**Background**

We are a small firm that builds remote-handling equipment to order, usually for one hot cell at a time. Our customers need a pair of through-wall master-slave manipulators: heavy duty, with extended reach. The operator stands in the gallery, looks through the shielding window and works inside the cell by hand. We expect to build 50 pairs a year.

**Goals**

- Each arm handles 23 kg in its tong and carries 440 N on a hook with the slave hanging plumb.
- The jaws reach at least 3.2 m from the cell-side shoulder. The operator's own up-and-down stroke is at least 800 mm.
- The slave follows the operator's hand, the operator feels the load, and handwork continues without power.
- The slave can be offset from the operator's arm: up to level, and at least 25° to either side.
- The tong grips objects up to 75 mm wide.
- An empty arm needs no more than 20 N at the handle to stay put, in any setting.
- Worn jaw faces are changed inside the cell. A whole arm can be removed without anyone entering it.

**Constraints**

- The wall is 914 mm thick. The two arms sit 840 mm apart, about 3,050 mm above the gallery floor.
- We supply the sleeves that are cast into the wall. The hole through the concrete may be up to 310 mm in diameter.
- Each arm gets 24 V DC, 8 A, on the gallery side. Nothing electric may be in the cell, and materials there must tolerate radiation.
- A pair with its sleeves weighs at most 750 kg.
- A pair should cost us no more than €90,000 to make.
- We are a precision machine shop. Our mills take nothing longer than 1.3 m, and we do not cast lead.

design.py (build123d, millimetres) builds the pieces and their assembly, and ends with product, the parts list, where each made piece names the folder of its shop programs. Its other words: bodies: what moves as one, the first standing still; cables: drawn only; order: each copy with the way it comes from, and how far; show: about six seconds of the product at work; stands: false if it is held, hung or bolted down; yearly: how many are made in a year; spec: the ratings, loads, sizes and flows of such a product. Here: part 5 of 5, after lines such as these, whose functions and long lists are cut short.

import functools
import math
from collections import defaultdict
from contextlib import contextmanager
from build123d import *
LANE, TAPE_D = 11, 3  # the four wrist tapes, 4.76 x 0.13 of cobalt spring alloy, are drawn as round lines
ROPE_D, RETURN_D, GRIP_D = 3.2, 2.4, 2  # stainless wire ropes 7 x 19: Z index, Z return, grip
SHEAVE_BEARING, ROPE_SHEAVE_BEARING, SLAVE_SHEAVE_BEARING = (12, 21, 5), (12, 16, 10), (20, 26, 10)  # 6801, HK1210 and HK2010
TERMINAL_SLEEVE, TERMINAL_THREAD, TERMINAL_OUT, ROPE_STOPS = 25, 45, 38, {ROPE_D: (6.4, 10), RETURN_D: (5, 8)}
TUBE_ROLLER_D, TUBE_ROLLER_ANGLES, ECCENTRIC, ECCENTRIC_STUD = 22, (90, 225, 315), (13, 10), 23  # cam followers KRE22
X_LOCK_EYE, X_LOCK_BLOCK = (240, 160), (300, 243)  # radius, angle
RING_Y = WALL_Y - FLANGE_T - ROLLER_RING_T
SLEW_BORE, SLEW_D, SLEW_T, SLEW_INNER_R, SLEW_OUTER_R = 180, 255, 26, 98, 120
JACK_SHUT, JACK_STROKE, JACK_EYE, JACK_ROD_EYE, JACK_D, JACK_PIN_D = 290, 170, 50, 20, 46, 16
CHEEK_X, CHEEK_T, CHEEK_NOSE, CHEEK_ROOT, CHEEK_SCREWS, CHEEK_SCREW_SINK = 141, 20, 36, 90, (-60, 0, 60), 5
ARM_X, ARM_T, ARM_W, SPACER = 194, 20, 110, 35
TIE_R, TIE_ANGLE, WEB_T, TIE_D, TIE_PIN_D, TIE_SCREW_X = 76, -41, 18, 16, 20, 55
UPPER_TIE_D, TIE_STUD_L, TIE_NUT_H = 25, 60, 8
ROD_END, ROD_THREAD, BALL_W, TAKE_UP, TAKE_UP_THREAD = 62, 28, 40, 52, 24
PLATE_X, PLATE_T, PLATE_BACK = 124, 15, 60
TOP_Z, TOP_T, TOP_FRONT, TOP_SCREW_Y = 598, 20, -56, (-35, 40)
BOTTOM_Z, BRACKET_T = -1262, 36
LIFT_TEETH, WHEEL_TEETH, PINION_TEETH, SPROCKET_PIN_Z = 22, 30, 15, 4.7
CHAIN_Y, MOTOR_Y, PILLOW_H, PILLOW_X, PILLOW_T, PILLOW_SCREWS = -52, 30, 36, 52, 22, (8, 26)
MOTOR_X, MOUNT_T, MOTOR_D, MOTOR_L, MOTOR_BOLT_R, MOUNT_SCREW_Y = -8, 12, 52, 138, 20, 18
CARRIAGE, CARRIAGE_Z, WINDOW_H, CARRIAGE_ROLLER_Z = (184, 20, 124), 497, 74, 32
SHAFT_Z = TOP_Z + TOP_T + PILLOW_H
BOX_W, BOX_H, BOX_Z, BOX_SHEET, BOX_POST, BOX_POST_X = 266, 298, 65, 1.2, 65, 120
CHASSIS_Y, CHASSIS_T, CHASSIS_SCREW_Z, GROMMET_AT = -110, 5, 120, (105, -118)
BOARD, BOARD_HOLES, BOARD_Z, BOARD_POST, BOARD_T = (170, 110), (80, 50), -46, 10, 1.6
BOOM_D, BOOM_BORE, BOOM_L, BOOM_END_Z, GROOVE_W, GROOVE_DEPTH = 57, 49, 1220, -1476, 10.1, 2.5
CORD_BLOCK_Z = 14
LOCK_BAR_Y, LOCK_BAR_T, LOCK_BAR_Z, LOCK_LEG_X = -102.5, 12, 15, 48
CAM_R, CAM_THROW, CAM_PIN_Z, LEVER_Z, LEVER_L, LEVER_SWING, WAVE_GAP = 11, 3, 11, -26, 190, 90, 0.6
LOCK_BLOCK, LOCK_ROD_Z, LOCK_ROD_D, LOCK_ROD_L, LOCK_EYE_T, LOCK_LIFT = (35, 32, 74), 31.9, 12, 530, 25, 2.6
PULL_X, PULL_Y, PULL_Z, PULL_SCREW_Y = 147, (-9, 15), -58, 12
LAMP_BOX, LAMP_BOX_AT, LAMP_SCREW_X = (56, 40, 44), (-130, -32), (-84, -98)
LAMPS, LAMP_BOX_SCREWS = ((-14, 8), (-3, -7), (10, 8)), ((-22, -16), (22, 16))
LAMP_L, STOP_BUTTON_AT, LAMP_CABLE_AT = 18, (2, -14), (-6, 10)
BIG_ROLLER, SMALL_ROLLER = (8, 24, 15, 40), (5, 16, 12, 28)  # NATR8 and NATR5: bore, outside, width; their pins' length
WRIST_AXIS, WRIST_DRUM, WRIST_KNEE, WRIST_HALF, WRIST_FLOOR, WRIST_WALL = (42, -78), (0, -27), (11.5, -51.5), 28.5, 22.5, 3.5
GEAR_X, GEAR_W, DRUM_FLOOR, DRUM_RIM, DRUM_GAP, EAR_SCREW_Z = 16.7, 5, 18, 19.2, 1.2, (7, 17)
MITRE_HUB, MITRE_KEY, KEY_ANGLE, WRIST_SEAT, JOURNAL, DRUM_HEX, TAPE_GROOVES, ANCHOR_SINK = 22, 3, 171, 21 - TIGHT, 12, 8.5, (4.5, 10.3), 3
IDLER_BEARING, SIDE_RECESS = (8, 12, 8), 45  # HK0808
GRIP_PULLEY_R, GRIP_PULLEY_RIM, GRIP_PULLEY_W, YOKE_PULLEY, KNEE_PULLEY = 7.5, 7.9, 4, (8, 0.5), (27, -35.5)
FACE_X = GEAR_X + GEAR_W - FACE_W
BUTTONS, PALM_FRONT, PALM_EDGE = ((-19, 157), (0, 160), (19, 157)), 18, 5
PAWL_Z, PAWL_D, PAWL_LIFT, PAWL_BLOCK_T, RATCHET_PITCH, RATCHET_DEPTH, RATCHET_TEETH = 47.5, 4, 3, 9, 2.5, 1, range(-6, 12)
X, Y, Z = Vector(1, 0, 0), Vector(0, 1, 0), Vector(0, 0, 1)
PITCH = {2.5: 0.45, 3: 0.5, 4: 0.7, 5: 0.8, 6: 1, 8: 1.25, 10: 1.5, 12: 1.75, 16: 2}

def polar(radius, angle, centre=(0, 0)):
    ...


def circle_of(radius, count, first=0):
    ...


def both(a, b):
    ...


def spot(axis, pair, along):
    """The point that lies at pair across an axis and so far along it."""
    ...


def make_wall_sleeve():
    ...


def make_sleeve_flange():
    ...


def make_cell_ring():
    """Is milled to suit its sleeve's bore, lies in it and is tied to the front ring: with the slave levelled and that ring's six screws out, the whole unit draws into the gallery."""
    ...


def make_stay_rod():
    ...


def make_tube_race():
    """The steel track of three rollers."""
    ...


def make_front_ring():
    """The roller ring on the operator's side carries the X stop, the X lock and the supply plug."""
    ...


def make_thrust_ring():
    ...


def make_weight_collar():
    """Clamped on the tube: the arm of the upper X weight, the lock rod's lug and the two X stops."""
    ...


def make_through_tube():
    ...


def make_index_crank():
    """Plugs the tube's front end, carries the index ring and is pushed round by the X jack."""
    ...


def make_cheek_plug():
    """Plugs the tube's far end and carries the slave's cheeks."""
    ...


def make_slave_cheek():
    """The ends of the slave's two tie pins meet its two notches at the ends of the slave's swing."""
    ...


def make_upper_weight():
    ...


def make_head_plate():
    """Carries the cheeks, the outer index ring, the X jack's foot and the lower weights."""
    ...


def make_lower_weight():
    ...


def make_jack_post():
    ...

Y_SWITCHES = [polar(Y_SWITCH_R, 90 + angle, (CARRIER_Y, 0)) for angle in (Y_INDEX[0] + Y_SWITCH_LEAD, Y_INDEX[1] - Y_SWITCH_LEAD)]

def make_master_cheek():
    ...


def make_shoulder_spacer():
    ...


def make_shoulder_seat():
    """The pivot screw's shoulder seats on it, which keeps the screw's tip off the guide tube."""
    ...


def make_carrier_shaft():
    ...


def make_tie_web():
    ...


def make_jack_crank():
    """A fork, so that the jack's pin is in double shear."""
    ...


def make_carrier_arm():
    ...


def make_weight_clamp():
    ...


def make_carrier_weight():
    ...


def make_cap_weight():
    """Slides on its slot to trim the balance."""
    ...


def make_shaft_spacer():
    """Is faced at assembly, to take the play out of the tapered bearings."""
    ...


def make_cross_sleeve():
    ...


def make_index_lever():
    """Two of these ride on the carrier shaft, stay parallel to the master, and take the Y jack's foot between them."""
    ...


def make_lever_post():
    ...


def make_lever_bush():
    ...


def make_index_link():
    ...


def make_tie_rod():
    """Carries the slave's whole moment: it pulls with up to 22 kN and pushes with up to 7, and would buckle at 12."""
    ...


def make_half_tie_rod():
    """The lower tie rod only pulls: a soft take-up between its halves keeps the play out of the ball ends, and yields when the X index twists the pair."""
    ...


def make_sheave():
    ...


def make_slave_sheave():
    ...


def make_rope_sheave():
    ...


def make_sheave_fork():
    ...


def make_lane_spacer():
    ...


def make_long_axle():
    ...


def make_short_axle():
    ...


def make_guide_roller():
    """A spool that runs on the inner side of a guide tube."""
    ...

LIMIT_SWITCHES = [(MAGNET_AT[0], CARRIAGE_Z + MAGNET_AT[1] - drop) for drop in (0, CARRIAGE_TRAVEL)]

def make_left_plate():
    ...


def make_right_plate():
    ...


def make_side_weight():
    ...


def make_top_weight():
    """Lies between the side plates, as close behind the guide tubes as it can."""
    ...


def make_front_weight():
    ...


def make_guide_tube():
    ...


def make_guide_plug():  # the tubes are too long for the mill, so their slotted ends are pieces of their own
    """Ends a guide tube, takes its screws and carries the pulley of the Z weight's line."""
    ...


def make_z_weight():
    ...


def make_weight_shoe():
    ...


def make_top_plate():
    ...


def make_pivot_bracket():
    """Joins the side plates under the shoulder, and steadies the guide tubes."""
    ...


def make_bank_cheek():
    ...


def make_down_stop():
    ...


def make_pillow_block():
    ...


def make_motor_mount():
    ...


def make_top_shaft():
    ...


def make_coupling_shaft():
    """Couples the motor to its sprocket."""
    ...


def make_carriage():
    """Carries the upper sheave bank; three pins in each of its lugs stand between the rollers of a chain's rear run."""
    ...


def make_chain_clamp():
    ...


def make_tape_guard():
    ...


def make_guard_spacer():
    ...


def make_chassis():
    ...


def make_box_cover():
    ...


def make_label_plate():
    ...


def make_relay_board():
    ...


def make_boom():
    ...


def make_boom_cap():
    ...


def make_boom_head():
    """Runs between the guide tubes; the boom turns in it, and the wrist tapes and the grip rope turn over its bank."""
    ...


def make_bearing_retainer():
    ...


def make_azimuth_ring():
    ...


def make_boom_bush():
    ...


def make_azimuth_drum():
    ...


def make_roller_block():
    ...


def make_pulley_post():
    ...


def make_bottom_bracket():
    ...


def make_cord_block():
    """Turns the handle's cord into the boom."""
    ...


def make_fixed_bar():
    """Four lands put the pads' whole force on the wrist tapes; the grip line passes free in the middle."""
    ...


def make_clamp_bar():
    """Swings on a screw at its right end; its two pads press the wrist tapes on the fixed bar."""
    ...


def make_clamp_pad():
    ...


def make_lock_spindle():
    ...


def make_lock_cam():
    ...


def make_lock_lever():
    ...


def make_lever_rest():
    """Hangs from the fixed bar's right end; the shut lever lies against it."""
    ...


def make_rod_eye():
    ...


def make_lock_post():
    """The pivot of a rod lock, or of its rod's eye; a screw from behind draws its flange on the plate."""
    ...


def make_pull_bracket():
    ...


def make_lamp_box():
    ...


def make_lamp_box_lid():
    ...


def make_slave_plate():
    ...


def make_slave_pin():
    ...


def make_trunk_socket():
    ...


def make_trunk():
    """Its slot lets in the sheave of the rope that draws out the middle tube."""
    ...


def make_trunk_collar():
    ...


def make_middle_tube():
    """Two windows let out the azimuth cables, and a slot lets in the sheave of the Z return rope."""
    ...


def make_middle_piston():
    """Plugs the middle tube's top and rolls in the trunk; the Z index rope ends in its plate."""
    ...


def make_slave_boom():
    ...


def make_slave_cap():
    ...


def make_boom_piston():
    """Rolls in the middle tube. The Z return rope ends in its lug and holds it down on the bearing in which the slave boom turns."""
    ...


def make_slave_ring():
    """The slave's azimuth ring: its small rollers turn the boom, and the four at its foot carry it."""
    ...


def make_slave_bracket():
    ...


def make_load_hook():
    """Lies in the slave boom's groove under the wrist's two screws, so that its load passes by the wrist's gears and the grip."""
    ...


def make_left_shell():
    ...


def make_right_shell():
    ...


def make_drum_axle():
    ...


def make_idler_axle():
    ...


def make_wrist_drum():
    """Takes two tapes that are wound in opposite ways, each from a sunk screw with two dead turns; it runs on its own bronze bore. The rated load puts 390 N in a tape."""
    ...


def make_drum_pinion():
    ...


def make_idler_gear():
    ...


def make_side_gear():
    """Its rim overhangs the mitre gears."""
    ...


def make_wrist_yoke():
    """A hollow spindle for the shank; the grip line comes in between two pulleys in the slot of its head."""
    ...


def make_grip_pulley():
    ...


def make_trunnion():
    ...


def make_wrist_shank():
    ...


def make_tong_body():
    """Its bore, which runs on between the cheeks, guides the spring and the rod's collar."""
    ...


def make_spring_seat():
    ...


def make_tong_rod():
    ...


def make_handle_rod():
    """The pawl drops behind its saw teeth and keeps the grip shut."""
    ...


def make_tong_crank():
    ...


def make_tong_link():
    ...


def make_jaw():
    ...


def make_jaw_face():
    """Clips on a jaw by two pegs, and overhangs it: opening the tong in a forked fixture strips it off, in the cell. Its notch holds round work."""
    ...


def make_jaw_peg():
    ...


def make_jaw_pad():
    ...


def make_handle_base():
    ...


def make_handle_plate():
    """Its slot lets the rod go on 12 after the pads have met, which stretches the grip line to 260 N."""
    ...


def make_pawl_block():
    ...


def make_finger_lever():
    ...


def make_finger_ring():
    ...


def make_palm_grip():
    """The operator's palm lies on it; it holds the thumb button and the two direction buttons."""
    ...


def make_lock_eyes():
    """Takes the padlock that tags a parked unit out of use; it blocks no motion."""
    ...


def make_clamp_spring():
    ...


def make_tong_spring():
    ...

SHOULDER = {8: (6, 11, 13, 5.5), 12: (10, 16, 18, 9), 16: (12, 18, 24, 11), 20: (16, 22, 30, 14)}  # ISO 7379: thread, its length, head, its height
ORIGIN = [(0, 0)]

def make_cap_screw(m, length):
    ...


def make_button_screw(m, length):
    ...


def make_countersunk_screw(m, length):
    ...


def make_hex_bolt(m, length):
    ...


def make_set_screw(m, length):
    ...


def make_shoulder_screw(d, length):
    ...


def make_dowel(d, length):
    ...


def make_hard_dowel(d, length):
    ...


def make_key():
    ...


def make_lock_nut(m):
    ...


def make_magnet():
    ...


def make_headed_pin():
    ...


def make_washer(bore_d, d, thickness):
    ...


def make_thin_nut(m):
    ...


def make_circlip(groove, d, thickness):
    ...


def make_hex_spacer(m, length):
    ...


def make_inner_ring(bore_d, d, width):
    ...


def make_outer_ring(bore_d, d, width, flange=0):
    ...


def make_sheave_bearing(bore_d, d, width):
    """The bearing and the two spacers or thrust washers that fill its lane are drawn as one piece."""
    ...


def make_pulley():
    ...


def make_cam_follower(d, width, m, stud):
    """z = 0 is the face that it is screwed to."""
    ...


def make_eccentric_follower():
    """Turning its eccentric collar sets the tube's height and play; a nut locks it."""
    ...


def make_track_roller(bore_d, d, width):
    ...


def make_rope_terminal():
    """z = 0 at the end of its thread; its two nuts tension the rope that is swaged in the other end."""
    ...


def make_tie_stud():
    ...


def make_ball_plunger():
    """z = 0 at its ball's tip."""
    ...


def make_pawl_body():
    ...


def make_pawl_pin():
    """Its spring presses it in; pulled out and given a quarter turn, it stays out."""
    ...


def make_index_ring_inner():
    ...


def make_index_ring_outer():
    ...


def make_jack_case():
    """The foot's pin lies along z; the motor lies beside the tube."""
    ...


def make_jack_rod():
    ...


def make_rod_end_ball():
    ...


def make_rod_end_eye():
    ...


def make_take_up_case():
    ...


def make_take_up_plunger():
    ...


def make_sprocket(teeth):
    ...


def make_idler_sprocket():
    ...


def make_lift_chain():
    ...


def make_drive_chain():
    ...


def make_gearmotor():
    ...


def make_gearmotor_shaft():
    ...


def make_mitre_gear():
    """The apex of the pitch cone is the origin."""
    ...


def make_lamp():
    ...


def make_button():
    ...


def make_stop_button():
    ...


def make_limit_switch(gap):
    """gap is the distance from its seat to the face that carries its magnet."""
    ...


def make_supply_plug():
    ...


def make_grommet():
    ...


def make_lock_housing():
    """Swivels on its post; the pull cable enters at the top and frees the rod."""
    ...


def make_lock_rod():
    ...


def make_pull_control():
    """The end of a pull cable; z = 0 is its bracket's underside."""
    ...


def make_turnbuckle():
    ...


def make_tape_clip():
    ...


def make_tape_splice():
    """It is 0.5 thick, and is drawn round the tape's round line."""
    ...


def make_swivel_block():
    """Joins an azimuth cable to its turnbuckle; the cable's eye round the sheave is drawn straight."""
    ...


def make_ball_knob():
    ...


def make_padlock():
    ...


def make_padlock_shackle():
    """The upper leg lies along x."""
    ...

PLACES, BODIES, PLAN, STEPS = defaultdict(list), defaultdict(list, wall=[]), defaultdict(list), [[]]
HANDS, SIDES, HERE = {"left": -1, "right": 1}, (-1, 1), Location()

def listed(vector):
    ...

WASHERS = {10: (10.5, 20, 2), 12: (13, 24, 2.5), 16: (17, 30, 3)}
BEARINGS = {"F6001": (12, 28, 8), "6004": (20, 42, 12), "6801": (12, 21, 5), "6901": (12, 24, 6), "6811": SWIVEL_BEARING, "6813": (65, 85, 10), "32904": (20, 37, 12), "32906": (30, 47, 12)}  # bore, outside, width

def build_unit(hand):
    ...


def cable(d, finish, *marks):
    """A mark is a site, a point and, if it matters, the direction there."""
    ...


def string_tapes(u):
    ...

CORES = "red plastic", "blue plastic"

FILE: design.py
def wire_unit(u):
    master, base, box, boom, flange = u["master"], u["base"], u["box"], u["boom"], u["flange"]
    black, grey = "black rubber", "light grey plastic"

    def lead(side, k):
        """From a terminal of the board through a grommet, and down behind the box."""
        a, b = polar(3.8, 90 + 120 * k, (side * GROMMET_AT[0], GROMMET_AT[1]))
        return [(box, (side * (20 + 22 * k), BOARD_Z - BOARD[1] / 2 + 2, 22), -Y), (box, (a - side * 20, b - 6, 34)), (box, (a, b, 10), -Z), (box, (a, b, -5), -Z)]

    def past_shoulder(side, k):
        return [(master, (side * (107 + 6 * k), -90, -95 - 6 * k)), (master, (side * 140, -112, -125 - 7 * k)), (master, (side * 176, -90, -70 - 7 * k)), (base, (side * 182, 40, 30 + 8 * k))]

    def along_cheek(k):
        return [(base, (172, 215, 60 + 8 * k), Y), (base, (200, 350, 85 + 8 * k)), (base, (240, 400, 40 + 8 * k))]

    plug = polar(215, X_LOCK_BLOCK[1])
    cable(5, black, *lead(1, 1), *past_shoulder(1, 0), *along_cheek(0), (base, (305, 470, -120)), (u["tube"], (150, 500, -200)), (u["wall"], (0, 505, -235), -X), (u["wall"], (plug[0] + 14, 498, plug[1] - 16)), (u["wall"], (plug[0], RING_Y - 22, plug[1]), Y))
    cable(5, black, *lead(1, 2), *past_shoulder(1, 1), *along_cheek(1), (base, (330, 450, -150)), (u["x_jack"], (40, -130, 0)), (u["x_jack"], (160, -110, 0)), (u["x_jack"], (170, -74, 0), Y))
    motor_end = MOTOR_X + MOTOR_L
    cable(5, black, *lead(1, 0), (master, (110, -88, -20)), (master, (114, -80, 200), Z), (master, (114, -62, 605), Z), (master, (114, -40, 626), Y), (master, (114, MOTOR_Y - 22, SHAFT_Z), Y))
    for k, (y, z) in enumerate(LIMIT_SWITCHES):
        x = PLATE_X + PLATE_T
        cable(3, black, (master, (x + 7, y, z), X), (master, (x + 16, y + 12 * k, z + 20)), (master, (x + 5, y + 20 + 12 * k, TOP_Z), Z), (master, (x + 4, MOTOR_Y - 15 + 6 * k, SHAFT_Z - 18)), (master, (motor_end, MOTOR_Y - 8 + 16 * k, SHAFT_Z - 12), -X))
    cable(5, black, *lead(-1, 0), *past_shoulder(-1, 0), (base, (-180, 95, -45)), (base, (-165, 118, -150)), (u["y_jack"], (160, 48, -12)), (u["y_jack"], (70, 50, 0)), (u["y_jack"], (46, JACK_D / 2, 0), -Y))
    for k, (y, z) in enumerate(Y_SWITCHES):
        x = CHEEK_X - 7
        way = [(base, (x - 16, y + 14, z - 30 * k)), (base, (x - 6, 300, -50 - 6 * k)), (base, (100, 346, -130 - 6 * k)), (base, (-60, 346, -150 - 6 * k), -X), (u["y_jack"], (250, -70, 20 - 12 * k))]
        cable(3, black, (base, (x, y, z), -X), *way, (u["y_jack"], (190, -52, 6 - 12 * k), -X))
    lamps, (x, z) = master * Pos(LAMP_BOX_AT[0], LOCK_BAR_Y - 2, BOTTOM_Z + LAMP_BOX_AT[1]), LAMP_CABLE_AT
    entry = (lamps, (x, 0, z), -Y)
    cable(5, grey, *lead(-1, 1), (master, (-106, -84, -110)), (master, (-114, -26, -330), -Z), (master, (-119, -19, -700), -Z), (master, (-122, -20, -1190), -Z), (lamps, (x, 44, z + 12)), entry)
    for pole, finish in zip((-1.5, 1.5), CORES):
        for x, z in LAMPS:
            cable(1.2, finish, entry, (lamps, (x + pole, LAMP_L - LAMP_BOX[1], z), -Y))
        cable(2, finish, entry, (lamps, (STOP_BUTTON_AT[0] + 2 * pole, STOP_BUTTON_AT[1], 12 - LAMP_BOX[2] / 2), -Z))
    loop = [(master, (-98, -90, -120)), (master, (-104, -32, -340), -Z), (master, (-108, -28, -640), -Z), (master, (-150, -45, -700)), (master, (-175, -55, -600)), (u["head"], (-110, -62, 10)), (u["head"], (-50, -55, 105))]
    inside = [(u["head"], (-8, -4, 112)), (u["head"], (0, 16, 60), -Z), (boom, (0, 14, BOOM_L - 30), -Z), (boom, (0, -8, 90), -Z), (boom, (0, -23, CORD_BLOCK_Z - 5), -Y), (boom, (0, -BOOM_D / 2 - 12, CORD_BLOCK_Z - 5), -Y)]
    coil = [(boom, (-10 + polar(7, 90 * k)[0] - 0.3 * k, -48 + polar(7, 90 * k)[1] + 0.004 * k * k, -8 - 2.2 * k)) for k in range(49)]
    palm = [(flange, (-50, 45, 90)), (flange, (-62, 15, 150)), (flange, (-42, -4, BUTTONS[0][1]), X), (flange, (BUTTONS[0][0] - 8, -4, BUTTONS[0][1]), X)]
    cable(4, grey, *lead(-1, 2), *loop, *inside)
    cable(4, black, *inside[-1:], *coil, *palm)
    for pole, finish in zip((-1, 1), CORES):
        for x, z in BUTTONS:
            cable(1, finish, palm[-1], (flange, (x - 4, -4, BUTTONS[0][1] + pole), X), (flange, (x, 1, z + pole), Y), (flange, (x, PALM_FRONT - 9, z + pole), Y))
    top = LOCK_BLOCK[2] + 16
    for y, block, way in zip(PULL_Y, (u["y_lock"], u["x_lock"]), ([(master, (215, -10, -420))], [(master, (205, 60, -420)), (base, (190, 280, -350), Y), (base, (170, 410, -350), Y), (u["wall"], (0, 440, -340), -X)])):
        cable(3, "stainless steel", (master, (PULL_X + 2, y, BOTTOM_Z + PULL_Z + 70), Z), *way, (block, (0, 0, top + 30), -Z), (block, (0, 0, top), -Z))


# ---------------------------------------------------------------- bill of materials
ALUMINIUM, STEEL, STAINLESS = "aluminium 6061-T6", "mild steel S235", "stainless steel 303"

MADE = {
    (ALUMINIUM, "aluminium"): "Cell ring, Front ring, Weight collar, Through tube, Index crank, Cheek plug, Slave cheek, Head plate, Master cheek, Shoulder spacer, Carrier arm, Shaft spacer, Cross sleeve, "
                              "Index lever, Lever post, Index link, Sheave, Rope sheave, Slave sheave, Sheave fork, Lane spacer, Left plate, Right plate, Guide tube, Guide plug, Top plate, Pivot bracket, Bank cheek, Down stop, Pillow block, Motor mount, Carriage, "
                              "Chain clamp, Guard spacer, Boom cap, Boom head, Azimuth drum, Pulley post, Cord block, Fixed bar, Clamp bar, Lever rest, Rod eye, Slave plate, Trunk socket, Trunk, "
                              "Trunk collar, Middle tube, Middle piston, Slave boom, Slave cap, Boom piston, Slave ring, Slave bracket, Finger ring",
    (ALUMINIUM, "black anodised"): "Bottom bracket, Azimuth ring, Roller block, Lamp box, Handle base, Finger lever, Pawl block",
    ("aluminium 6063-T6", "aluminium"): "Boom",
    ("aluminium 5052-H32", "aluminium"): "Tape guard, Chassis, Bearing retainer, Pull bracket",
    ("aluminium 5052-H32", "black anodised"): "Label plate, Lamp box lid, Handle plate",
    ("aluminium A356", "black paint"): "Left shell, Right shell",
    (STEEL, "grey paint"): "Wall sleeve, Sleeve flange, Upper weight, Lower weight, Weight clamp, Carrier weight, Cap weight, Side weight, Top weight, Front weight",
    (STEEL, "zinc steel"): "Z weight",
    ("steel DC01", "#2e2f31 paint"): "Box cover",
    ("steel C45", "blackened steel"): "Tie web, Jack crank, Lock cam",
    ("alloy steel 42CrMo4", "blackened steel"): "Carrier shaft, Jack post, Lock post, Top shaft, Coupling shaft, Tube race",  # quenched and tempered bar
    ("case-hardening steel 16MnCr5", "blackened steel"): "Drum pinion, Idler gear, Side gear",
    ("stainless steel 420", "stainless steel"): "Lock spindle, Lock lever",
    ("bearing steel 100Cr6", "steel"): "Wrist yoke, Trunnion",  # raceways of the needle bearings, packed in grease
    (STAINLESS, "stainless steel"): "Wrist shank, Tong body, Tong rod, Handle rod, Tong crank, Tong link, Jaw, Jaw face, Jaw peg, Spring seat, Load hook, Shoulder seat",
    ("hardened shaft steel", "steel"): "Long axle, Short axle, Slave pin, Drum axle, Idler axle",
    ("stainless steel 304", "stainless steel"): "Tie rod, Half tie rod, Stay rod, Lock eyes, Clamp spring",
    ("spring steel", "steel"): "Tong spring",
    ("phosphor bronze", "bronze"): "Lever bush, Wrist drum, Grip pulley",
    ("acetal (POM)", "white plastic"): "Thrust ring, Guide roller, Weight shoe, Boom bush",  # all on the operator's side of the wall
    ("rubber EPDM", "black rubber"): "Jaw pad",
    ("rubber NBR", "black rubber"): "Clamp pad",  # 90 Shore A
    ("acetal (POM)", "black plastic"): "Palm grip",
    ("FR4", "green plastic"): "Relay board",
}
STANDARDS = {"Cap screw": "ISO4762", "Button screw": "ISO7380", "Countersunk screw": "ISO10642", "Hex bolt": "ISO4017", "Set screw": "ISO4026", "Dowel": "ISO2338", "Washer": "ISO7089", "Wave washer": "DIN137", "Thin nut": "ISO4035", "Lock nut": "ISO7040"}


def thread(m, start, end, male=True):
    return {"male": male, "d": m, "pitch": PITCH[m], "from": listed(start), "to": listed(end)}


def male(m, start, end):
    return [thread(m, Z * start, Z * end)]


def female(m, axis, spots, start, end):
    return [thread(m, spot(axis, s, start), spot(axis, s, end), False) for s in spots]


def unit(name, grams, finish="steel", material="steel", **more):
    return {"bought": name, "grams": grams, "finish": finish, "material": material, **more}


X_JACK = "screw jack, self-locking linear actuator 24 V 6 A, 6 kN, 7 mm/s, stroke 170, with limit switches"
Y_JACK = "screw jack, self-locking linear actuator 24 V 6 A, 16 kN, 2.5 mm/s, stroke 170, with limit switches"
GEARMOTOR = "DC motor with planetary gearbox 24 V 2.5 A, 12 N m, 20 rpm, with spring-applied brake"
INDEX_RING = "crossed roller bearing 180 x 255 x 26"
TAKE_UP_NAME = "disc spring rod coupling M16, pulls with 300 N, stroke 3"
PAWL = "indexing plunger M8 x 1, spring-loaded, with bevelled pin 4 and rest position"
PADLOCK = "laminated padlock 44, long shackle"
ROD_END_NAME = "rod end bearing, high misalignment, bore 20, M16 female"
ROD_LOCK = "wrap-spring rod lock, released by a pull cable, rod 12, holds 4.4 kN"
BOUGHT = {
    "Sheave bearing": unit("ball bearing 12 x 21 x 5, shielded, with two spacers", 9),
    "Rope sheave bearing": unit("drawn cup needle bearing HK1210, with two thrust washers", 6),
    "Slave sheave bearing": unit("drawn cup needle bearing HK2010, with two thrust washers", 13),
    "Idler bearing": unit("drawn cup needle bearing HK0808, 8 x 12 x 8", 2.7),
    "Track roller 24": unit("yoke track roller NATR8, 8 x 24 x 15, cylindrical", 41),
    "Track roller 16": unit("yoke track roller NATR5, 5 x 16 x 12, cylindrical", 14),
    "Needle bearing": unit("drawn cup needle bearing HK1210, 12 x 16 x 10", 5),
    "Pulley": unit("cable pulley 40 x 11 with ball bearing, bore 6", 22, "aluminium", "aluminium"),
    "Cam follower 22": unit("cam follower KRE22, 22 x 12, eccentric collar 13, stud M10 x 1", 50, threads=[dict(male(10, -11, -ECCENTRIC_STUD)[0], pitch=1)]),
    "Cam follower 10": unit("cam follower 10 x 7, stud M3", 5, threads=male(3, 0, -9)),
    "Index ring inner": unit(INDEX_RING, 2350),
    "Index ring outer": unit(INDEX_RING, 2450, threads=female(8, "z", circle_of(SLEW_OUTER_R, 6, 30), 0, SLEW_T - 0.6)),
    "X jack case": unit(X_JACK, 1900, "dark grey paint", "aluminium"),
    "X jack rod": unit(X_JACK, 450),
    "Y jack case": unit(Y_JACK, 2500, "dark grey paint"),
    "Y jack rod": unit(Y_JACK, 550),
    "Gearmotor": unit(GEARMOTOR, 1250, "black paint", threads=female(4, "z", both(MOTOR_BOLT_R, 0), 0, -10)),
    "Gearmotor shaft": unit(GEARMOTOR, 32),
    "Rod end": unit(ROD_END_NAME, 170, threads=female(TIE_D, "x", ORIGIN, ROD_END, ROD_END - ROD_THREAD)),
    "Take-up case": unit(TAKE_UP_NAME, 290, threads=female(TIE_D, "z", ORIGIN, -TAKE_UP, TAKE_UP_THREAD - TAKE_UP)),
    "Take-up plunger": unit(TAKE_UP_NAME, 135, threads=female(TIE_D, "z", ORIGIN, TAKE_UP, TAKE_UP - TAKE_UP_THREAD)),
    "Rod end ball": unit(ROD_END_NAME, 140),
    **{f"Sprocket {z}": unit(f"sprocket ANSI 25, {z} teeth, bore 12", grams) for z, grams in ((PINION_TEETH, 31), (LIFT_TEETH, 48), (WHEEL_TEETH, 78))},
    "Idler sprocket": unit("idler sprocket ANSI 25, 22 teeth, with plain bearing, bore 8", 52),
    "Lift chain": unit("roller chain ANSI 25, 260 links", 230, "blackened steel"),
    "Drive chain": unit("roller chain ANSI 25H, 49 links", 53, "blackened steel"),
    "Mitre gear": unit("mitre gear, case-hardened, module 1.5, 20 teeth, bore 16, hub with key seat", 22),
    "Circlip 12": unit("circlip DIN 471 12 x 1.2", 0.6, "blackened steel", "spring steel", flexible=True),
    "Circlip 65": unit("circlip DIN 471 65 x 2.5", 19, "blackened steel", "spring steel", flexible=True),
    "Circlip 20": unit("circlip DIN 471 20 x 1.2", 1.3, "blackened steel", "spring steel", flexible=True),
    "Drum spacer": unit("bearing spacer 6 x 10 x 2.3", 1),
    "Idler sleeve": unit("bearing spacer 8 x 10 x 27.2", 6),
    "Pulley spacer": unit("spacer 4 x 6 x 20.4", 2.5),
    "Pin spacer 7.4": unit("bearing spacer 20 x 24 x 7.4", 8),
    "Pin spacer 11": unit("bearing spacer 20 x 24 x 11", 12),
    "Tie stud": unit("stud bolt DIN 976 M16 x 60", 80, threads=male(TIE_D, 0, TIE_STUD_L)),
    "Rope terminal": unit("swage stud terminal M6 for wire rope", 14, "stainless steel", "stainless steel", threads=male(6, 0, TERMINAL_THREAD)),
    "Index rope stop": unit("swaged stop for wire rope 3.2", 2, "stainless steel", "stainless steel"),
    "Return rope stop": unit("swaged stop for wire rope 2.4", 1, "stainless steel", "stainless steel"),
    "Tape splice": unit("flexible lap splice for 4.76 tape, stainless foil sleeve, spot-welded", 0.3, "stainless steel", "stainless steel"),
    "Ball plunger": unit("spring ball plunger M3 x 7", 0.3, "stainless steel", "stainless steel", threads=male(3, 7.6, 0.6)),
    "Pawl body": unit(PAWL, 6, "blackened steel", threads=[dict(male(8, 0, -8)[0], pitch=1)]),
    "Pawl pin": unit(PAWL, 13, "blackened steel"),
    "Idler spacer": unit("bearing spacer 8 x 12 x 0.7", 0.3),
    "Thrust washer": unit("bronze thrust washer 12 x 24 x 0.7", 2, "bronze", "phosphor bronze"),
    "Shim 12": unit("shim ring 12 x 18 x 1", 1),
    "Shim 20": unit("shim ring 20 x 25 x 1.2", 2),
    "Key": unit("parallel key DIN 6885 3 x 3, cut to 5", 0.4),
    "Large washer M10": unit("washer ISO 7094 M10", 19, "zinc steel"),
    "Headed pin": unit("grooved pin with round head ISO 8746 4 x 10", 2),
    "Spacer M3x10": unit("hexagon spacer M3 x 10, male and female", 2, "brass", "brass", threads=male(3, 0, -6) + female(3, "z", ORIGIN, BOARD_POST, BOARD_POST - 7)),
    "Spacer M5x65": unit("hexagon spacer M5 x 65, male and female", 28, threads=male(5, 0, -6) + female(5, "z", ORIGIN, BOX_POST, BOX_POST - 11)),
    "Grommet": unit("rubber grommet 22 x 15", 2, "black rubber", "rubber"),
    "Cord sleeve": unit("rubber cable sleeve 6 x 4", 0.4, "black rubber", "rubber"),
    "Magnet": {"bought": "MAGNET 6x3"},
    "Lamp": unit("indicator lamp M8, LED 24 V 20 mA", 5, "white plastic", "brass", threads=male(8, 0, -10)),
    "Button": unit("push button M8, 24 V 0.5 A", 4, "chrome", "brass", threads=male(8, 0, -9)),
    "Stop button": unit("latching stop button M12, normally closed, 24 V 10 A", 12, "black plastic", "brass", threads=[dict(male(12, 0, -8)[0], pitch=1)]),
    "Limit switch": unit("magnetic limit switch M8, normally closed, 24 V 5 A, with bypass diode", 14, "steel", "brass", threads=male(8, 0, -15)),
    "Y limit switch": unit("magnetic limit switch M8, normally closed, 24 V 10 A, with bypass diode", 16, "steel", "brass", threads=male(8, 0, -20)),
    "Supply plug": unit("keyed panel plug M16, 2 pole, 24 V 10 A", 30, "chrome", "brass", threads=male(16, 0, -12)),
    "Lock housing": unit(ROD_LOCK, 330, "zinc steel"),
    "Lock rod": unit(ROD_LOCK, 460, "stainless steel", threads=male(LOCK_ROD_D, 0, 24)),
    "Pull control": unit("twist-lock pull control M10", 40, threads=male(10, 0, 12)),
    "Turnbuckle": unit("miniature turnbuckle M3", 8, "stainless steel", "stainless steel"),
    "Tape clip": unit("duplex line clamp, for 3 mm", 5, "stainless steel", "stainless steel"),
    "Swivel block": unit("miniature pulley block 26 with swivel eye", 18, "stainless steel", "stainless steel"),
    "Ball knob": unit("ball knob DIN 319 30, M8", 19, "black plastic", "bakelite", threads=female(8, "z", ORIGIN, -13, 2)),
    "Padlock": unit(PADLOCK, 230, "zinc steel"),
    "Padlock shackle": unit(PADLOCK, 50, "chrome"),
}
SCREWED = {
    "Lock lever": male(8, 0, 20) + male(8, LEVER_L, LEVER_L - 16), "Lock spindle": female(8, "x", [(0, LEVER_Z)], 10, -10),
    "Rod eye": female(LOCK_ROD_D, "x", [(0, LOCK_EYE_T / 2)], 46, 22),
}


def entry(name):
    kind, _, size = name.rpartition(" ")
    if name in BOUGHT:
        return BOUGHT[name]
    if kind in STANDARDS:
        return {"bought": f"{STANDARDS[kind]} {size}"}
    if kind == "Hard dowel":
        return {"bought": f"hardened dowel ISO 8734 {size} m6", "finish": "steel", "material": "bearing steel 100Cr6"}
    if kind == "Shoulder screw":
        d, length = map(int, size.split("x"))
        return {"bought": f"shoulder screw ISO 7379 {size}", "finish": "blackened steel", "material": "steel", "threads": male(SHOULDER[d][0], -length, -length - SHOULDER[d][1])}
    if kind.startswith("Bearing ") and kind[8:] in BEARINGS:
        bore_d, d, width = BEARINGS[kind[8:]]
        sort = "tapered roller bearing" if kind[8] == "3" else "shielded ball bearing"
        return {"bought": f"BEARING {kind[8:]}"} if kind[8:] in ("6004", "6801", "6901") else {"bought": f"{sort} {kind[8:]}, {bore_d} x {d} x {width}", "finish": "steel", "material": "steel"}
    material, finish = next(key for key, names in MADE.items() if name in names.split(", "))
    return {"folder": name.lower().replace(" ", "_"), "material": material, "finish": finish, **({"threads": SCREWED[name]} if name in SCREWED else {})}


def show(*scenes):
    pose, steps = dict.fromkeys(("X_swing", "X_index", "Y_swing", "Y_index"), (0, 0)), []
    for seconds, moves in scenes:
        pose.update(moves)
        steps.append({"move": {f"{hand} {name.replace('_', ' ')}": value[k] for name, value in pose.items() for k, hand in enumerate(HANDS)}, "seconds": seconds})
    return steps


def copies(name, piece):
    return [place * piece for place in PLACES[name]]


for hand in HANDS:
    sites = build_unit(hand)
    string_tapes(sites)
    wire_unit(sites)

if __name__ == "__main__":
    assembly = Compound(children=[
        *copies("Wall sleeve", make_wall_sleeve()),  # Wall sleeve
        *copies("Sleeve flange", make_sleeve_flange()),  # Sleeve flange
        *copies("Through tube", make_through_tube()),  # Through tube
        *copies("Tube race", make_tube_race()),  # Tube race
        *copies("Thrust ring", make_thrust_ring()),  # Thrust ring
        *copies("Front ring", make_front_ring()),  # Front ring
        *copies("Lock post", make_lock_post()),  # Lock post
        *copies("Stay rod", make_stay_rod()),  # Stay rod
        *copies("Cell ring", make_cell_ring()),  # Cell ring
        *copies("Weight collar", make_weight_collar()),  # Weight collar
        *copies("Index crank", make_index_crank()),  # Index crank
        *copies("Head plate", make_head_plate()),  # Head plate
        *copies("Jack post", make_jack_post()),  # Jack post
        *copies("Slave pin", make_slave_pin()),  # Slave pin
        *copies("Slave plate", make_slave_plate()),  # Slave plate
        *copies("Slave sheave", make_slave_sheave()),  # Slave sheave
        *copies("Slave cheek", make_slave_cheek()),  # Slave cheek
        *copies("Cheek plug", make_cheek_plug()),  # Cheek plug
        *copies("Carrier shaft", make_carrier_shaft()),  # Carrier shaft
        *copies("Tie web", make_tie_web()),  # Tie web
        *copies("Tie rod", make_tie_rod()),  # Tie rod
        *copies("Cross sleeve", make_cross_sleeve()),  # Cross sleeve
        *copies("Half tie rod", make_half_tie_rod()),  # Half tie rod
        *copies("Index lever", make_index_lever()),  # Index lever
        *copies("Lever bush", make_lever_bush()),  # Lever bush
        *copies("Jack crank", make_jack_crank()),  # Jack crank
        *copies("Lever post", make_lever_post()),  # Lever post
        *copies("Master cheek", make_master_cheek()),  # Master cheek
        *copies("Shoulder seat", make_shoulder_seat()),  # Shoulder seat
        *copies("Bottom bracket", make_bottom_bracket()),  # Bottom bracket
        *copies("Azimuth ring", make_azimuth_ring()),  # Azimuth ring
        *copies("Boom bush", make_boom_bush()),  # Boom bush
        *copies("Roller block", make_roller_block()),  # Roller block
        *copies("Bearing retainer", make_bearing_retainer()),  # Bearing retainer
        *copies("Azimuth drum", make_azimuth_drum()),  # Azimuth drum
        *copies("Pulley post", make_pulley_post()),  # Pulley post
        *copies("Sheave", make_sheave()),  # Sheave
        *copies("Short axle", make_short_axle()),  # Short axle
        *copies("Guide tube", make_guide_tube()),  # Guide tube
        *copies("Guide plug", make_guide_plug()),  # Guide plug
        *copies("Down stop", make_down_stop()),  # Down stop
        *copies("Boom", make_boom()),  # Boom
        *copies("Boom cap", make_boom_cap()),  # Boom cap
        *copies("Boom head", make_boom_head()),  # Boom head
        *copies("Guide roller", make_guide_roller()),  # Guide roller
        *copies("Pivot bracket", make_pivot_bracket()),  # Pivot bracket
        *copies("Bank cheek", make_bank_cheek()),  # Bank cheek
        *copies("Lane spacer", make_lane_spacer()),  # Lane spacer
        *copies("Rope sheave", make_rope_sheave()),  # Rope sheave
        *copies("Long axle", make_long_axle()),  # Long axle
        *copies("Carriage", make_carriage()),  # Carriage
        *copies("Guard spacer", make_guard_spacer()),  # Guard spacer
        *copies("Tape guard", make_tape_guard()),  # Tape guard
        *copies("Z weight", make_z_weight()),  # Z weight
        *copies("Weight shoe", make_weight_shoe()),  # Weight shoe
        *copies("Top plate", make_top_plate()),  # Top plate
        *copies("Sheave fork", make_sheave_fork()),  # Sheave fork
        *copies("Pillow block", make_pillow_block()),  # Pillow block
        *copies("Coupling shaft", make_coupling_shaft()),  # Coupling shaft
        *copies("Top shaft", make_top_shaft()),  # Top shaft
        *copies("Chain clamp", make_chain_clamp()),  # Chain clamp
        *copies("Left plate", make_left_plate()),  # Left plate
        *copies("Right plate", make_right_plate()),  # Right plate
        *copies("Motor mount", make_motor_mount()),  # Motor mount
        *copies("Top weight", make_top_weight()),  # Top weight
        *copies("Chassis", make_chassis()),  # Chassis
        *copies("Front weight", make_front_weight()),  # Front weight
        *copies("Relay board", make_relay_board()),  # Relay board
        *copies("Box cover", make_box_cover()),  # Box cover
        *copies("Label plate", make_label_plate()),  # Label plate
        *copies("Lock cam", make_lock_cam()),  # Lock cam
        *copies("Lock spindle", make_lock_spindle()),  # Lock spindle
        *copies("Fixed bar", make_fixed_bar()),  # Fixed bar
        *copies("Clamp spring", make_clamp_spring()),  # Clamp spring
        *copies("Clamp bar", make_clamp_bar()),  # Clamp bar
        *copies("Clamp pad", make_clamp_pad()),  # Clamp pad
        *copies("Lever rest", make_lever_rest()),  # Lever rest
        *copies("Lock lever", make_lock_lever()),  # Lock lever
        *copies("Lamp box", make_lamp_box()),  # Lamp box
        *copies("Lamp box lid", make_lamp_box_lid()),  # Lamp box lid
        *copies("Pull bracket", make_pull_bracket()),  # Pull bracket
        *copies("Shoulder spacer", make_shoulder_spacer()),  # Shoulder spacer
        *copies("Shaft spacer", make_shaft_spacer()),  # Shaft spacer
        *copies("Carrier arm", make_carrier_arm()),  # Carrier arm
        *copies("Index link", make_index_link()),  # Index link
        *copies("Trunk socket", make_trunk_socket()),  # Trunk socket
        *copies("Trunk", make_trunk()),  # Trunk
        *copies("Trunk collar", make_trunk_collar()),  # Trunk collar
        *copies("Middle tube", make_middle_tube()),  # Middle tube
        *copies("Slave boom", make_slave_boom()),  # Slave boom
        *copies("Slave cap", make_slave_cap()),  # Slave cap
        *copies("Boom piston", make_boom_piston()),  # Boom piston
        *copies("Middle piston", make_middle_piston()),  # Middle piston
        *copies("Slave bracket", make_slave_bracket()),  # Slave bracket
        *copies("Slave ring", make_slave_ring()),  # Slave ring
        *copies("Wrist yoke", make_wrist_yoke()),  # Wrist yoke
        *copies("Grip pulley", make_grip_pulley()),  # Grip pulley
        *copies("Trunnion", make_trunnion()),  # Trunnion
        *copies("Wrist shank", make_wrist_shank()),  # Wrist shank
        *copies("Side gear", make_side_gear()),  # Side gear
        *copies("Idler axle", make_idler_axle()),  # Idler axle
        *copies("Idler gear", make_idler_gear()),  # Idler gear
        *copies("Left shell", make_left_shell()),  # Left shell
        *copies("Drum axle", make_drum_axle()),  # Drum axle
        *copies("Wrist drum", make_wrist_drum()),  # Wrist drum
        *copies("Drum pinion", make_drum_pinion()),  # Drum pinion
        *copies("Right shell", make_right_shell()),  # Right shell
        *copies("Cord block", make_cord_block()),  # Cord block
        *copies("Handle base", make_handle_base()),  # Handle base
        *copies("Handle rod", make_handle_rod()),  # Handle rod
        *copies("Finger lever", make_finger_lever()),  # Finger lever
        *copies("Finger ring", make_finger_ring()),  # Finger ring
        *copies("Handle plate", make_handle_plate()),  # Handle plate
        *copies("Palm grip", make_palm_grip()),  # Palm grip
        *copies("Pawl block", make_pawl_block()),  # Pawl block
        *copies("Lock eyes", make_lock_eyes()),  # Lock eyes
        *copies("Load hook", make_load_hook()),  # Load hook
        *copies("Tong body", make_tong_body()),  # Tong body
        *copies("Spring seat", make_spring_seat()),  # Spring seat
        *copies("Tong spring", make_tong_spring()),  # Tong spring
        *copies("Tong rod", make_tong_rod()),  # Tong rod
        *copies("Jaw", make_jaw()),  # Jaw
        *copies("Jaw face", make_jaw_face()),  # Jaw face
        *copies("Jaw peg", make_jaw_peg()),  # Jaw peg
        *copies("Jaw pad", make_jaw_pad()),  # Jaw pad
        *copies("Tong crank", make_tong_crank()),  # Tong crank
        *copies("Tong link", make_tong_link()),  # Tong link
        *copies("Weight clamp", make_weight_clamp()),  # Weight clamp
        *copies("Carrier weight", make_carrier_weight()),  # Carrier weight
        *copies("Cap weight", make_cap_weight()),  # Cap weight
        *copies("Side weight", make_side_weight()),  # Side weight
        *copies("Lower weight", make_lower_weight()),  # Lower weight
        *copies("Upper weight", make_upper_weight()),  # Upper weight
        *copies("Rod eye", make_rod_eye()),  # Rod eye
        *copies("Ball knob", make_ball_knob()),  # Ball knob
        *copies("Ball plunger", make_ball_plunger()),  # Ball plunger
        *copies("Bearing 6004 inner", make_inner_ring(*BEARINGS["6004"])),  # Bearing 6004 inner
        *copies("Bearing 6004 outer", make_outer_ring(*BEARINGS["6004"])),  # Bearing 6004 outer
        *copies("Bearing 6801 inner", make_inner_ring(*BEARINGS["6801"])),  # Bearing 6801 inner
        *copies("Bearing 6801 outer", make_outer_ring(*BEARINGS["6801"])),  # Bearing 6801 outer
        *copies("Bearing 6811 inner", make_inner_ring(*BEARINGS["6811"])),  # Bearing 6811 inner
        *copies("Bearing 6811 outer", make_outer_ring(*BEARINGS["6811"])),  # Bearing 6811 outer
        *copies("Bearing 6813 inner", make_inner_ring(*BEARINGS["6813"])),  # Bearing 6813 inner
        *copies("Bearing 6813 outer", make_outer_ring(*BEARINGS["6813"])),  # Bearing 6813 outer
        *copies("Bearing 6901 inner", make_inner_ring(*BEARINGS["6901"])),  # Bearing 6901 inner
        *copies("Bearing 6901 outer", make_outer_ring(*BEARINGS["6901"])),  # Bearing 6901 outer
        *copies("Bearing 32904 inner", make_inner_ring(*BEARINGS["32904"])),  # Bearing 32904 inner
        *copies("Bearing 32904 outer", make_outer_ring(*BEARINGS["32904"])),  # Bearing 32904 outer
        *copies("Bearing 32906 inner", make_inner_ring(*BEARINGS["32906"])),  # Bearing 32906 inner
        *copies("Bearing 32906 outer", make_outer_ring(*BEARINGS["32906"])),  # Bearing 32906 outer
        *copies("Bearing F6001 inner", make_inner_ring(*BEARINGS["F6001"])),  # Bearing F6001 inner
        *copies("Bearing F6001 outer", make_outer_ring(*BEARINGS["F6001"], 1.5)),  # Bearing F6001 outer
        *copies("Button", make_button()),  # Button
        *copies("Button screw M3x5", make_button_screw(3, 5)),  # Button screw M3x5
        *copies("Button screw M4x6", make_button_screw(4, 6)),  # Button screw M4x6
        *copies("Button screw M4x10", make_button_screw(4, 10)),  # Button screw M4x10
        *copies("Button screw M4x16", make_button_screw(4, 16)),  # Button screw M4x16
        *copies("Button screw M5x10", make_button_screw(5, 10)),  # Button screw M5x10
        *copies("Button screw M5x12", make_button_screw(5, 12)),  # Button screw M5x12
        *copies("Button screw M8x16", make_button_screw(8, 16)),  # Button screw M8x16
        *copies("Cam follower 10", make_cam_follower(10, 7, 3, 9)),  # Cam follower 10
        *copies("Cam follower 22", make_eccentric_follower()),  # Cam follower 22
        *copies("Cap screw M2.5x5", make_cap_screw(2.5, 5)),  # Cap screw M2.5x5
        *copies("Cap screw M3x6", make_cap_screw(3, 6)),  # Cap screw M3x6
        *copies("Cap screw M3x12", make_cap_screw(3, 12)),  # Cap screw M3x12
        *copies("Cap screw M4x10", make_cap_screw(4, 10)),  # Cap screw M4x10
        *copies("Cap screw M4x12", make_cap_screw(4, 12)),  # Cap screw M4x12
        *copies("Cap screw M4x16", make_cap_screw(4, 16)),  # Cap screw M4x16
        *copies("Cap screw M4x30", make_cap_screw(4, 30)),  # Cap screw M4x30
        *copies("Cap screw M4x40", make_cap_screw(4, 40)),  # Cap screw M4x40
        *copies("Cap screw M5x12", make_cap_screw(5, 12)),  # Cap screw M5x12
        *copies("Cap screw M5x20", make_cap_screw(5, 20)),  # Cap screw M5x20
        *copies("Cap screw M5x30", make_cap_screw(5, 30)),  # Cap screw M5x30
        *copies("Cap screw M6x12", make_cap_screw(6, 12)),  # Cap screw M6x12
        *copies("Cap screw M6x20", make_cap_screw(6, 20)),  # Cap screw M6x20
        *copies("Cap screw M6x25", make_cap_screw(6, 25)),  # Cap screw M6x25
        *copies("Cap screw M6x30", make_cap_screw(6, 30)),  # Cap screw M6x30
        *copies("Cap screw M6x35", make_cap_screw(6, 35)),  # Cap screw M6x35
        *copies("Cap screw M6x40", make_cap_screw(6, 40)),  # Cap screw M6x40
        *copies("Cap screw M6x45", make_cap_screw(6, 45)),  # Cap screw M6x45
        *copies("Cap screw M6x50", make_cap_screw(6, 50)),  # Cap screw M6x50
        *copies("Cap screw M8x35", make_cap_screw(8, 35)),  # Cap screw M8x35
        *copies("Cap screw M8x45", make_cap_screw(8, 45)),  # Cap screw M8x45
        *copies("Cap screw M8x60", make_cap_screw(8, 60)),  # Cap screw M8x60
        *copies("Cap screw M8x80", make_cap_screw(8, 80)),  # Cap screw M8x80
        *copies("Cap screw M10x20", make_cap_screw(10, 20)),  # Cap screw M10x20
        *copies("Cap screw M10x25", make_cap_screw(10, 25)),  # Cap screw M10x25
        *copies("Cap screw M10x35", make_cap_screw(10, 35)),  # Cap screw M10x35
        *copies("Cap screw M10x40", make_cap_screw(10, 40)),  # Cap screw M10x40
        *copies("Cap screw M10x45", make_cap_screw(10, 45)),  # Cap screw M10x45
        *copies("Cap screw M10x90", make_cap_screw(10, 90)),  # Cap screw M10x90
        *copies("Circlip 12", make_circlip(11.5, 15, 1.2)),  # Circlip 12
        *copies("Circlip 20", make_circlip(19, 22.6, 1.2)),  # Circlip 20
        *copies("Circlip 65", make_circlip(62, 70, 2.5)),  # Circlip 65
        *copies("Cord sleeve", make_washer(4.2, 6, 16.5)),  # Cord sleeve
        *copies("Countersunk screw M3x10", make_countersunk_screw(3, 10)),  # Countersunk screw M3x10
        *copies("Countersunk screw M4x20", make_countersunk_screw(4, 20)),  # Countersunk screw M4x20
        *copies("Countersunk screw M5x16", make_countersunk_screw(5, 16)),  # Countersunk screw M5x16
        *copies("Countersunk screw M6x16", make_countersunk_screw(6, 16)),  # Countersunk screw M6x16
        *copies("Countersunk screw M8x30", make_countersunk_screw(8, 30)),  # Countersunk screw M8x30
        *copies("Countersunk screw M12x35", make_countersunk_screw(12, 35)),  # Countersunk screw M12x35
        *copies("Countersunk screw M12x40", make_countersunk_screw(12, 40)),  # Countersunk screw M12x40
        *copies("Dowel 4x20", make_dowel(4, 20)),  # Dowel 4x20
        *copies("Dowel 4x24", make_dowel(4, 24)),  # Dowel 4x24
        *copies("Dowel 6x10", make_dowel(6, 10)),  # Dowel 6x10
        *copies("Dowel 6x16", make_dowel(6, 16)),  # Dowel 6x16
        *copies("Dowel 6x24", make_dowel(6, 24)),  # Dowel 6x24
        *copies("Dowel 8x30", make_dowel(8, 30)),  # Dowel 8x30
        *copies("Drive chain", make_drive_chain()),  # Drive chain
        *copies("Drum spacer", make_washer(6.05, 10, 2 * DRUM_GAP - 0.1)),  # Drum spacer
        *copies("Gearmotor", make_gearmotor()),  # Gearmotor
        *copies("Gearmotor shaft", make_gearmotor_shaft()),  # Gearmotor shaft
        *copies("Grommet", make_grommet()),  # Grommet
        *copies("Hard dowel 3x10", make_hard_dowel(3, 10)),  # Hard dowel 3x10
        *copies("Hard dowel 3x12", make_hard_dowel(3, 12)),  # Hard dowel 3x12
        *copies("Hard dowel 4x16", make_hard_dowel(4, 16)),  # Hard dowel 4x16
        *copies("Hard dowel 4x20", make_hard_dowel(4, 20)),  # Hard dowel 4x20
        *copies("Hard dowel 4x22", make_hard_dowel(4, 22)),  # Hard dowel 4x22
        *copies("Hard dowel 4x24", make_hard_dowel(4, 24)),  # Hard dowel 4x24
        *copies("Hard dowel 4x50", make_hard_dowel(4, 50)),  # Hard dowel 4x50
        *copies("Hard dowel 5x28", make_hard_dowel(5, 28)),  # Hard dowel 5x28
        *copies("Hard dowel 8x40", make_hard_dowel(8, 40)),  # Hard dowel 8x40
        *copies("Hard dowel 8x60", make_hard_dowel(8, 60)),  # Hard dowel 8x60
        *copies("Hard dowel 10x16", make_hard_dowel(10, 16)),  # Hard dowel 10x16
        *copies("Hard dowel 12x32", make_hard_dowel(12, 32)),  # Hard dowel 12x32
        *copies("Hard dowel 12x45", make_hard_dowel(12, 45)),  # Hard dowel 12x45
        *copies("Hard dowel 12x55", make_hard_dowel(12, 55)),  # Hard dowel 12x55
        *copies("Hard dowel 12x60", make_hard_dowel(12, 60)),  # Hard dowel 12x60
        *copies("Hard dowel 16x32", make_hard_dowel(16, 32)),  # Hard dowel 16x32
        *copies("Hard dowel 16x36", make_hard_dowel(16, 36)),  # Hard dowel 16x36
        *copies("Hard dowel 16x70", make_hard_dowel(16, 70)),  # Hard dowel 16x70
        *copies("Hard dowel 20x120", make_hard_dowel(20, 120)),  # Hard dowel 20x120
        *copies("Hard dowel 20x140", make_hard_dowel(20, 140)),  # Hard dowel 20x140
        *copies("Headed pin", make_headed_pin()),  # Headed pin
        *copies("Hex bolt M10x85", make_hex_bolt(10, 85)),  # Hex bolt M10x85
        *copies("Hex bolt M10x90", make_hex_bolt(10, 90)),  # Hex bolt M10x90
        *copies("Hex bolt M12x130", make_hex_bolt(12, 130)),  # Hex bolt M12x130
        *copies("Hex bolt M16x45", make_hex_bolt(16, 45)),  # Hex bolt M16x45
        *copies("Idler bearing", make_washer(IDLER_BEARING[0] + 0.03, *IDLER_BEARING[1:])),  # Idler bearing
        *copies("Idler sleeve", make_washer(8.05, 10, 2 * FACE_X - 0.2)),  # Idler sleeve
        *copies("Idler spacer", make_washer(8.05, 12, 0.7)),  # Idler spacer
        *copies("Idler sprocket", make_idler_sprocket()),  # Idler sprocket
        *copies("Index ring inner", make_index_ring_inner()),  # Index ring inner
        *copies("Index ring outer", make_index_ring_outer()),  # Index ring outer
        *copies("Index rope stop", make_washer(ROPE_D + 0.1, *ROPE_STOPS[ROPE_D])),  # Index rope stop
        *copies("Key", make_key()),  # Key
        *copies("Lamp", make_lamp()),  # Lamp
        *copies("Large washer M10", make_washer(11, 34, 3)),  # Large washer M10
        *copies("Lift chain", make_lift_chain()),  # Lift chain
        *copies("Limit switch", make_limit_switch(PLATE_X + PLATE_T - CARRIAGE[0] / 2)),  # Limit switch
        *copies("Lock housing", make_lock_housing()),  # Lock housing
        *copies("Lock nut M12", make_lock_nut(12)),  # Lock nut M12
        *copies("Lock rod", make_lock_rod()),  # Lock rod
        *copies("Magnet", make_magnet()),  # Magnet
        *copies("Mitre gear", make_mitre_gear()),  # Mitre gear
        *copies("Needle bearing", make_washer(JOURNAL + 0.03, 16, 10)),  # Needle bearing
        *copies("Padlock", make_padlock()),  # Padlock
        *copies("Padlock shackle", make_padlock_shackle()),  # Padlock shackle
        *copies("Pawl body", make_pawl_body()),  # Pawl body
        *copies("Pawl pin", make_pawl_pin()),  # Pawl pin
        *copies("Pin spacer 7.4", make_washer(20.1, 24, 7.4)),  # Pin spacer 7.4
        *copies("Pin spacer 11", make_washer(20.1, 24, LANE)),  # Pin spacer 11
        *copies("Pull control", make_pull_control()),  # Pull control
        *copies("Pulley", make_pulley()),  # Pulley

        *copies("Pulley spacer", make_washer(4.1, 6, WRIST_FLOOR - GRIP_PULLEY_W / 2 - 0.1)),  # Pulley spacer
        *copies("Return rope stop", make_washer(RETURN_D + 0.1, *ROPE_STOPS[RETURN_D])),  # Return rope stop
        *copies("Rod end", make_rod_end_eye()),  # Rod end
        *copies("Rod end ball", make_rod_end_ball()),  # Rod end ball
        *copies("Rope sheave bearing", make_sheave_bearing(*ROPE_SHEAVE_BEARING)),  # Rope sheave bearing
        *copies("Rope terminal", make_rope_terminal()),  # Rope terminal
        *copies("Set screw M3x3", make_set_screw(3, 3)),  # Set screw M3x3
        *copies("Set screw M5x4", make_set_screw(5, 4)),  # Set screw M5x4
        *copies("Set screw M5x6", make_set_screw(5, 6)),  # Set screw M5x6
        *copies("Set screw M5x8", make_set_screw(5, 8)),  # Set screw M5x8
        *copies("Set screw M5x10", make_set_screw(5, 10)),  # Set screw M5x10
        *copies("Set screw M5x12", make_set_screw(5, 12)),  # Set screw M5x12
        *copies("Set screw M5x20", make_set_screw(5, 20)),  # Set screw M5x20
        *copies("Set screw M6x10", make_set_screw(6, 10)),  # Set screw M6x10
        *copies("Sheave bearing", make_sheave_bearing(*SHEAVE_BEARING)),  # Sheave bearing
        *copies("Shim 12", make_washer(12.1, 18, 1)),  # Shim 12
        *copies("Shim 20", make_washer(20.1, 25, 1.2)),  # Shim 20
        *copies("Shoulder screw 8x16", make_shoulder_screw(8, 16)),  # Shoulder screw 8x16
        *copies("Shoulder screw 8x30", make_shoulder_screw(8, 30)),  # Shoulder screw 8x30
        *copies("Shoulder screw 12x16", make_shoulder_screw(12, 16)),  # Shoulder screw 12x16
        *copies("Shoulder screw 12x25", make_shoulder_screw(12, 25)),  # Shoulder screw 12x25
        *copies("Shoulder screw 16x40", make_shoulder_screw(16, 40)),  # Shoulder screw 16x40
        *copies("Shoulder screw 20x20", make_shoulder_screw(20, 20)),  # Shoulder screw 20x20
        *copies("Slave sheave bearing", make_sheave_bearing(*SLAVE_SHEAVE_BEARING)),  # Slave sheave bearing
        *copies("Spacer M3x10", make_hex_spacer(3, BOARD_POST)),  # Spacer M3x10
        *copies("Spacer M5x65", make_hex_spacer(5, BOX_POST)),  # Spacer M5x65
        *copies("Sprocket 15", make_sprocket(PINION_TEETH)),  # Sprocket 15
        *copies("Sprocket 22", make_sprocket(LIFT_TEETH)),  # Sprocket 22
        *copies("Sprocket 30", make_sprocket(WHEEL_TEETH)),  # Sprocket 30
        *copies("Stop button", make_stop_button()),  # Stop button
        *copies("Supply plug", make_supply_plug()),  # Supply plug
        *copies("Swivel block", make_swivel_block()),  # Swivel block
        *copies("Take-up case", make_take_up_case()),  # Take-up case
        *copies("Take-up plunger", make_take_up_plunger()),  # Take-up plunger
        *copies("Tape clip", make_tape_clip()),  # Tape clip
        *copies("Tape splice", make_tape_splice()),  # Tape splice
        *copies("Thin nut M6", make_thin_nut(6)),  # Thin nut M6
        *copies("Thin nut M10", make_thin_nut(10)),  # Thin nut M10
        *copies("Thin nut M10x1", make_thin_nut(10)),  # Thin nut M10x1
        *copies("Thin nut M16", make_thin_nut(16)),  # Thin nut M16
        *copies("Thrust washer", make_washer(12.1, 24, 0.7)),  # Thrust washer
        *copies("Tie stud", make_tie_stud()),  # Tie stud
        *copies("Track roller 16", make_track_roller(*SMALL_ROLLER[:3])),  # Track roller 16
        *copies("Track roller 24", make_track_roller(*BIG_ROLLER[:3])),  # Track roller 24
        *copies("Turnbuckle", make_turnbuckle()),  # Turnbuckle
        *copies("Washer M10", make_washer(*WASHERS[10])),  # Washer M10
        *copies("Washer M12", make_washer(*WASHERS[12])),  # Washer M12
        *copies("Washer M16", make_washer(*WASHERS[16])),  # Washer M16
        *copies("Wave washer M10", make_washer(10.5, 21, 0.5)),  # Wave washer M10
        *copies("X jack case", make_jack_case()),  # X jack case
        *copies("X jack rod", make_jack_rod()),  # X jack rod
        *copies("Y jack case", make_jack_case()),  # Y jack case
        *copies("Y jack rod", make_jack_rod()),  # Y jack rod
        *copies("Y limit switch", make_limit_switch(ARM_X - CHEEK_X)),  # Y limit switch
    ])

product = {
    "name": "Pair of through-wall master-slave manipulators",
    "yearly": 50,
    "pieces": {name: entry(name) for name in PLACES},  # set screws, shoulder screws and all screws on the arms go in with thread locker
    "bodies": dict(BODIES),
    **PLAN,
    # Supply, for each unit: 24 V 8 A from the wall box, through the supply plug to J1 of the relay board and its fuse F1 (6.3 A).
    # The stop button in the lamp box lies in series behind the fuse (J2, grey cable down the left guide tube): it cuts relays, motors and brake.
    # 12 V 50 mA from U1 feeds the handle's three buttons (J3, through the boom and the coiled cord) and the counter U2, which selects one axis and its lamp (J2).
    # K4 and K5 give the direction. X jack, 6 A: K1, J4, cable along the right cheek. Y jack, 6 A: K2, J5, cable past the left shoulder. Both have their limit switches inside.
    # Two more switches in the right cheek, each bridged by a diode, lie in series with the Y jack and are wired to its motor: they cut it 2 degrees before the slave's stops, whatever the Y swing.
    # Z motor, 2.5 A: K3, J6, cable up the right side plate. Its brake lifts with the motor's voltage; its two limit switches lie in series with it, each bridged by a diode.
    "cables": PLAN["cables"],
    "order": PLAN["order"] + STEPS[0],
    "stands": False,
    "show": show(
        (0.4, dict(tape_lock=(-90, -90), grip_ratchet=(PAWL_LIFT, PAWL_LIFT))),
        (1.4, dict(grip=(-29, -29), X_swing=(-11, 11), Y_swing=(-32, -26), Y_index=(-20, -20), Z=(-250, -180), master_elevation=(20, 20))),
        (1.2, dict(Z=(-520, -450), Z_index=(-150, -150), azimuth=(40, -40))),
        (0.5, dict(grip=(2, 2))),
        (1.5, dict(X_swing=(-3, 3), X_index=(6, -6), Y_swing=(-20, -20), Y_index=(-10, -10), Z=(-120, -120), azimuth=(-50, 50), master_elevation=(0, 0), master_twist=(40, -40))),
    ),
    "spec": {"grams": 660000, "volts": 24},  # the mass is an estimate: 270 kg a unit and 60 kg a sleeve
}
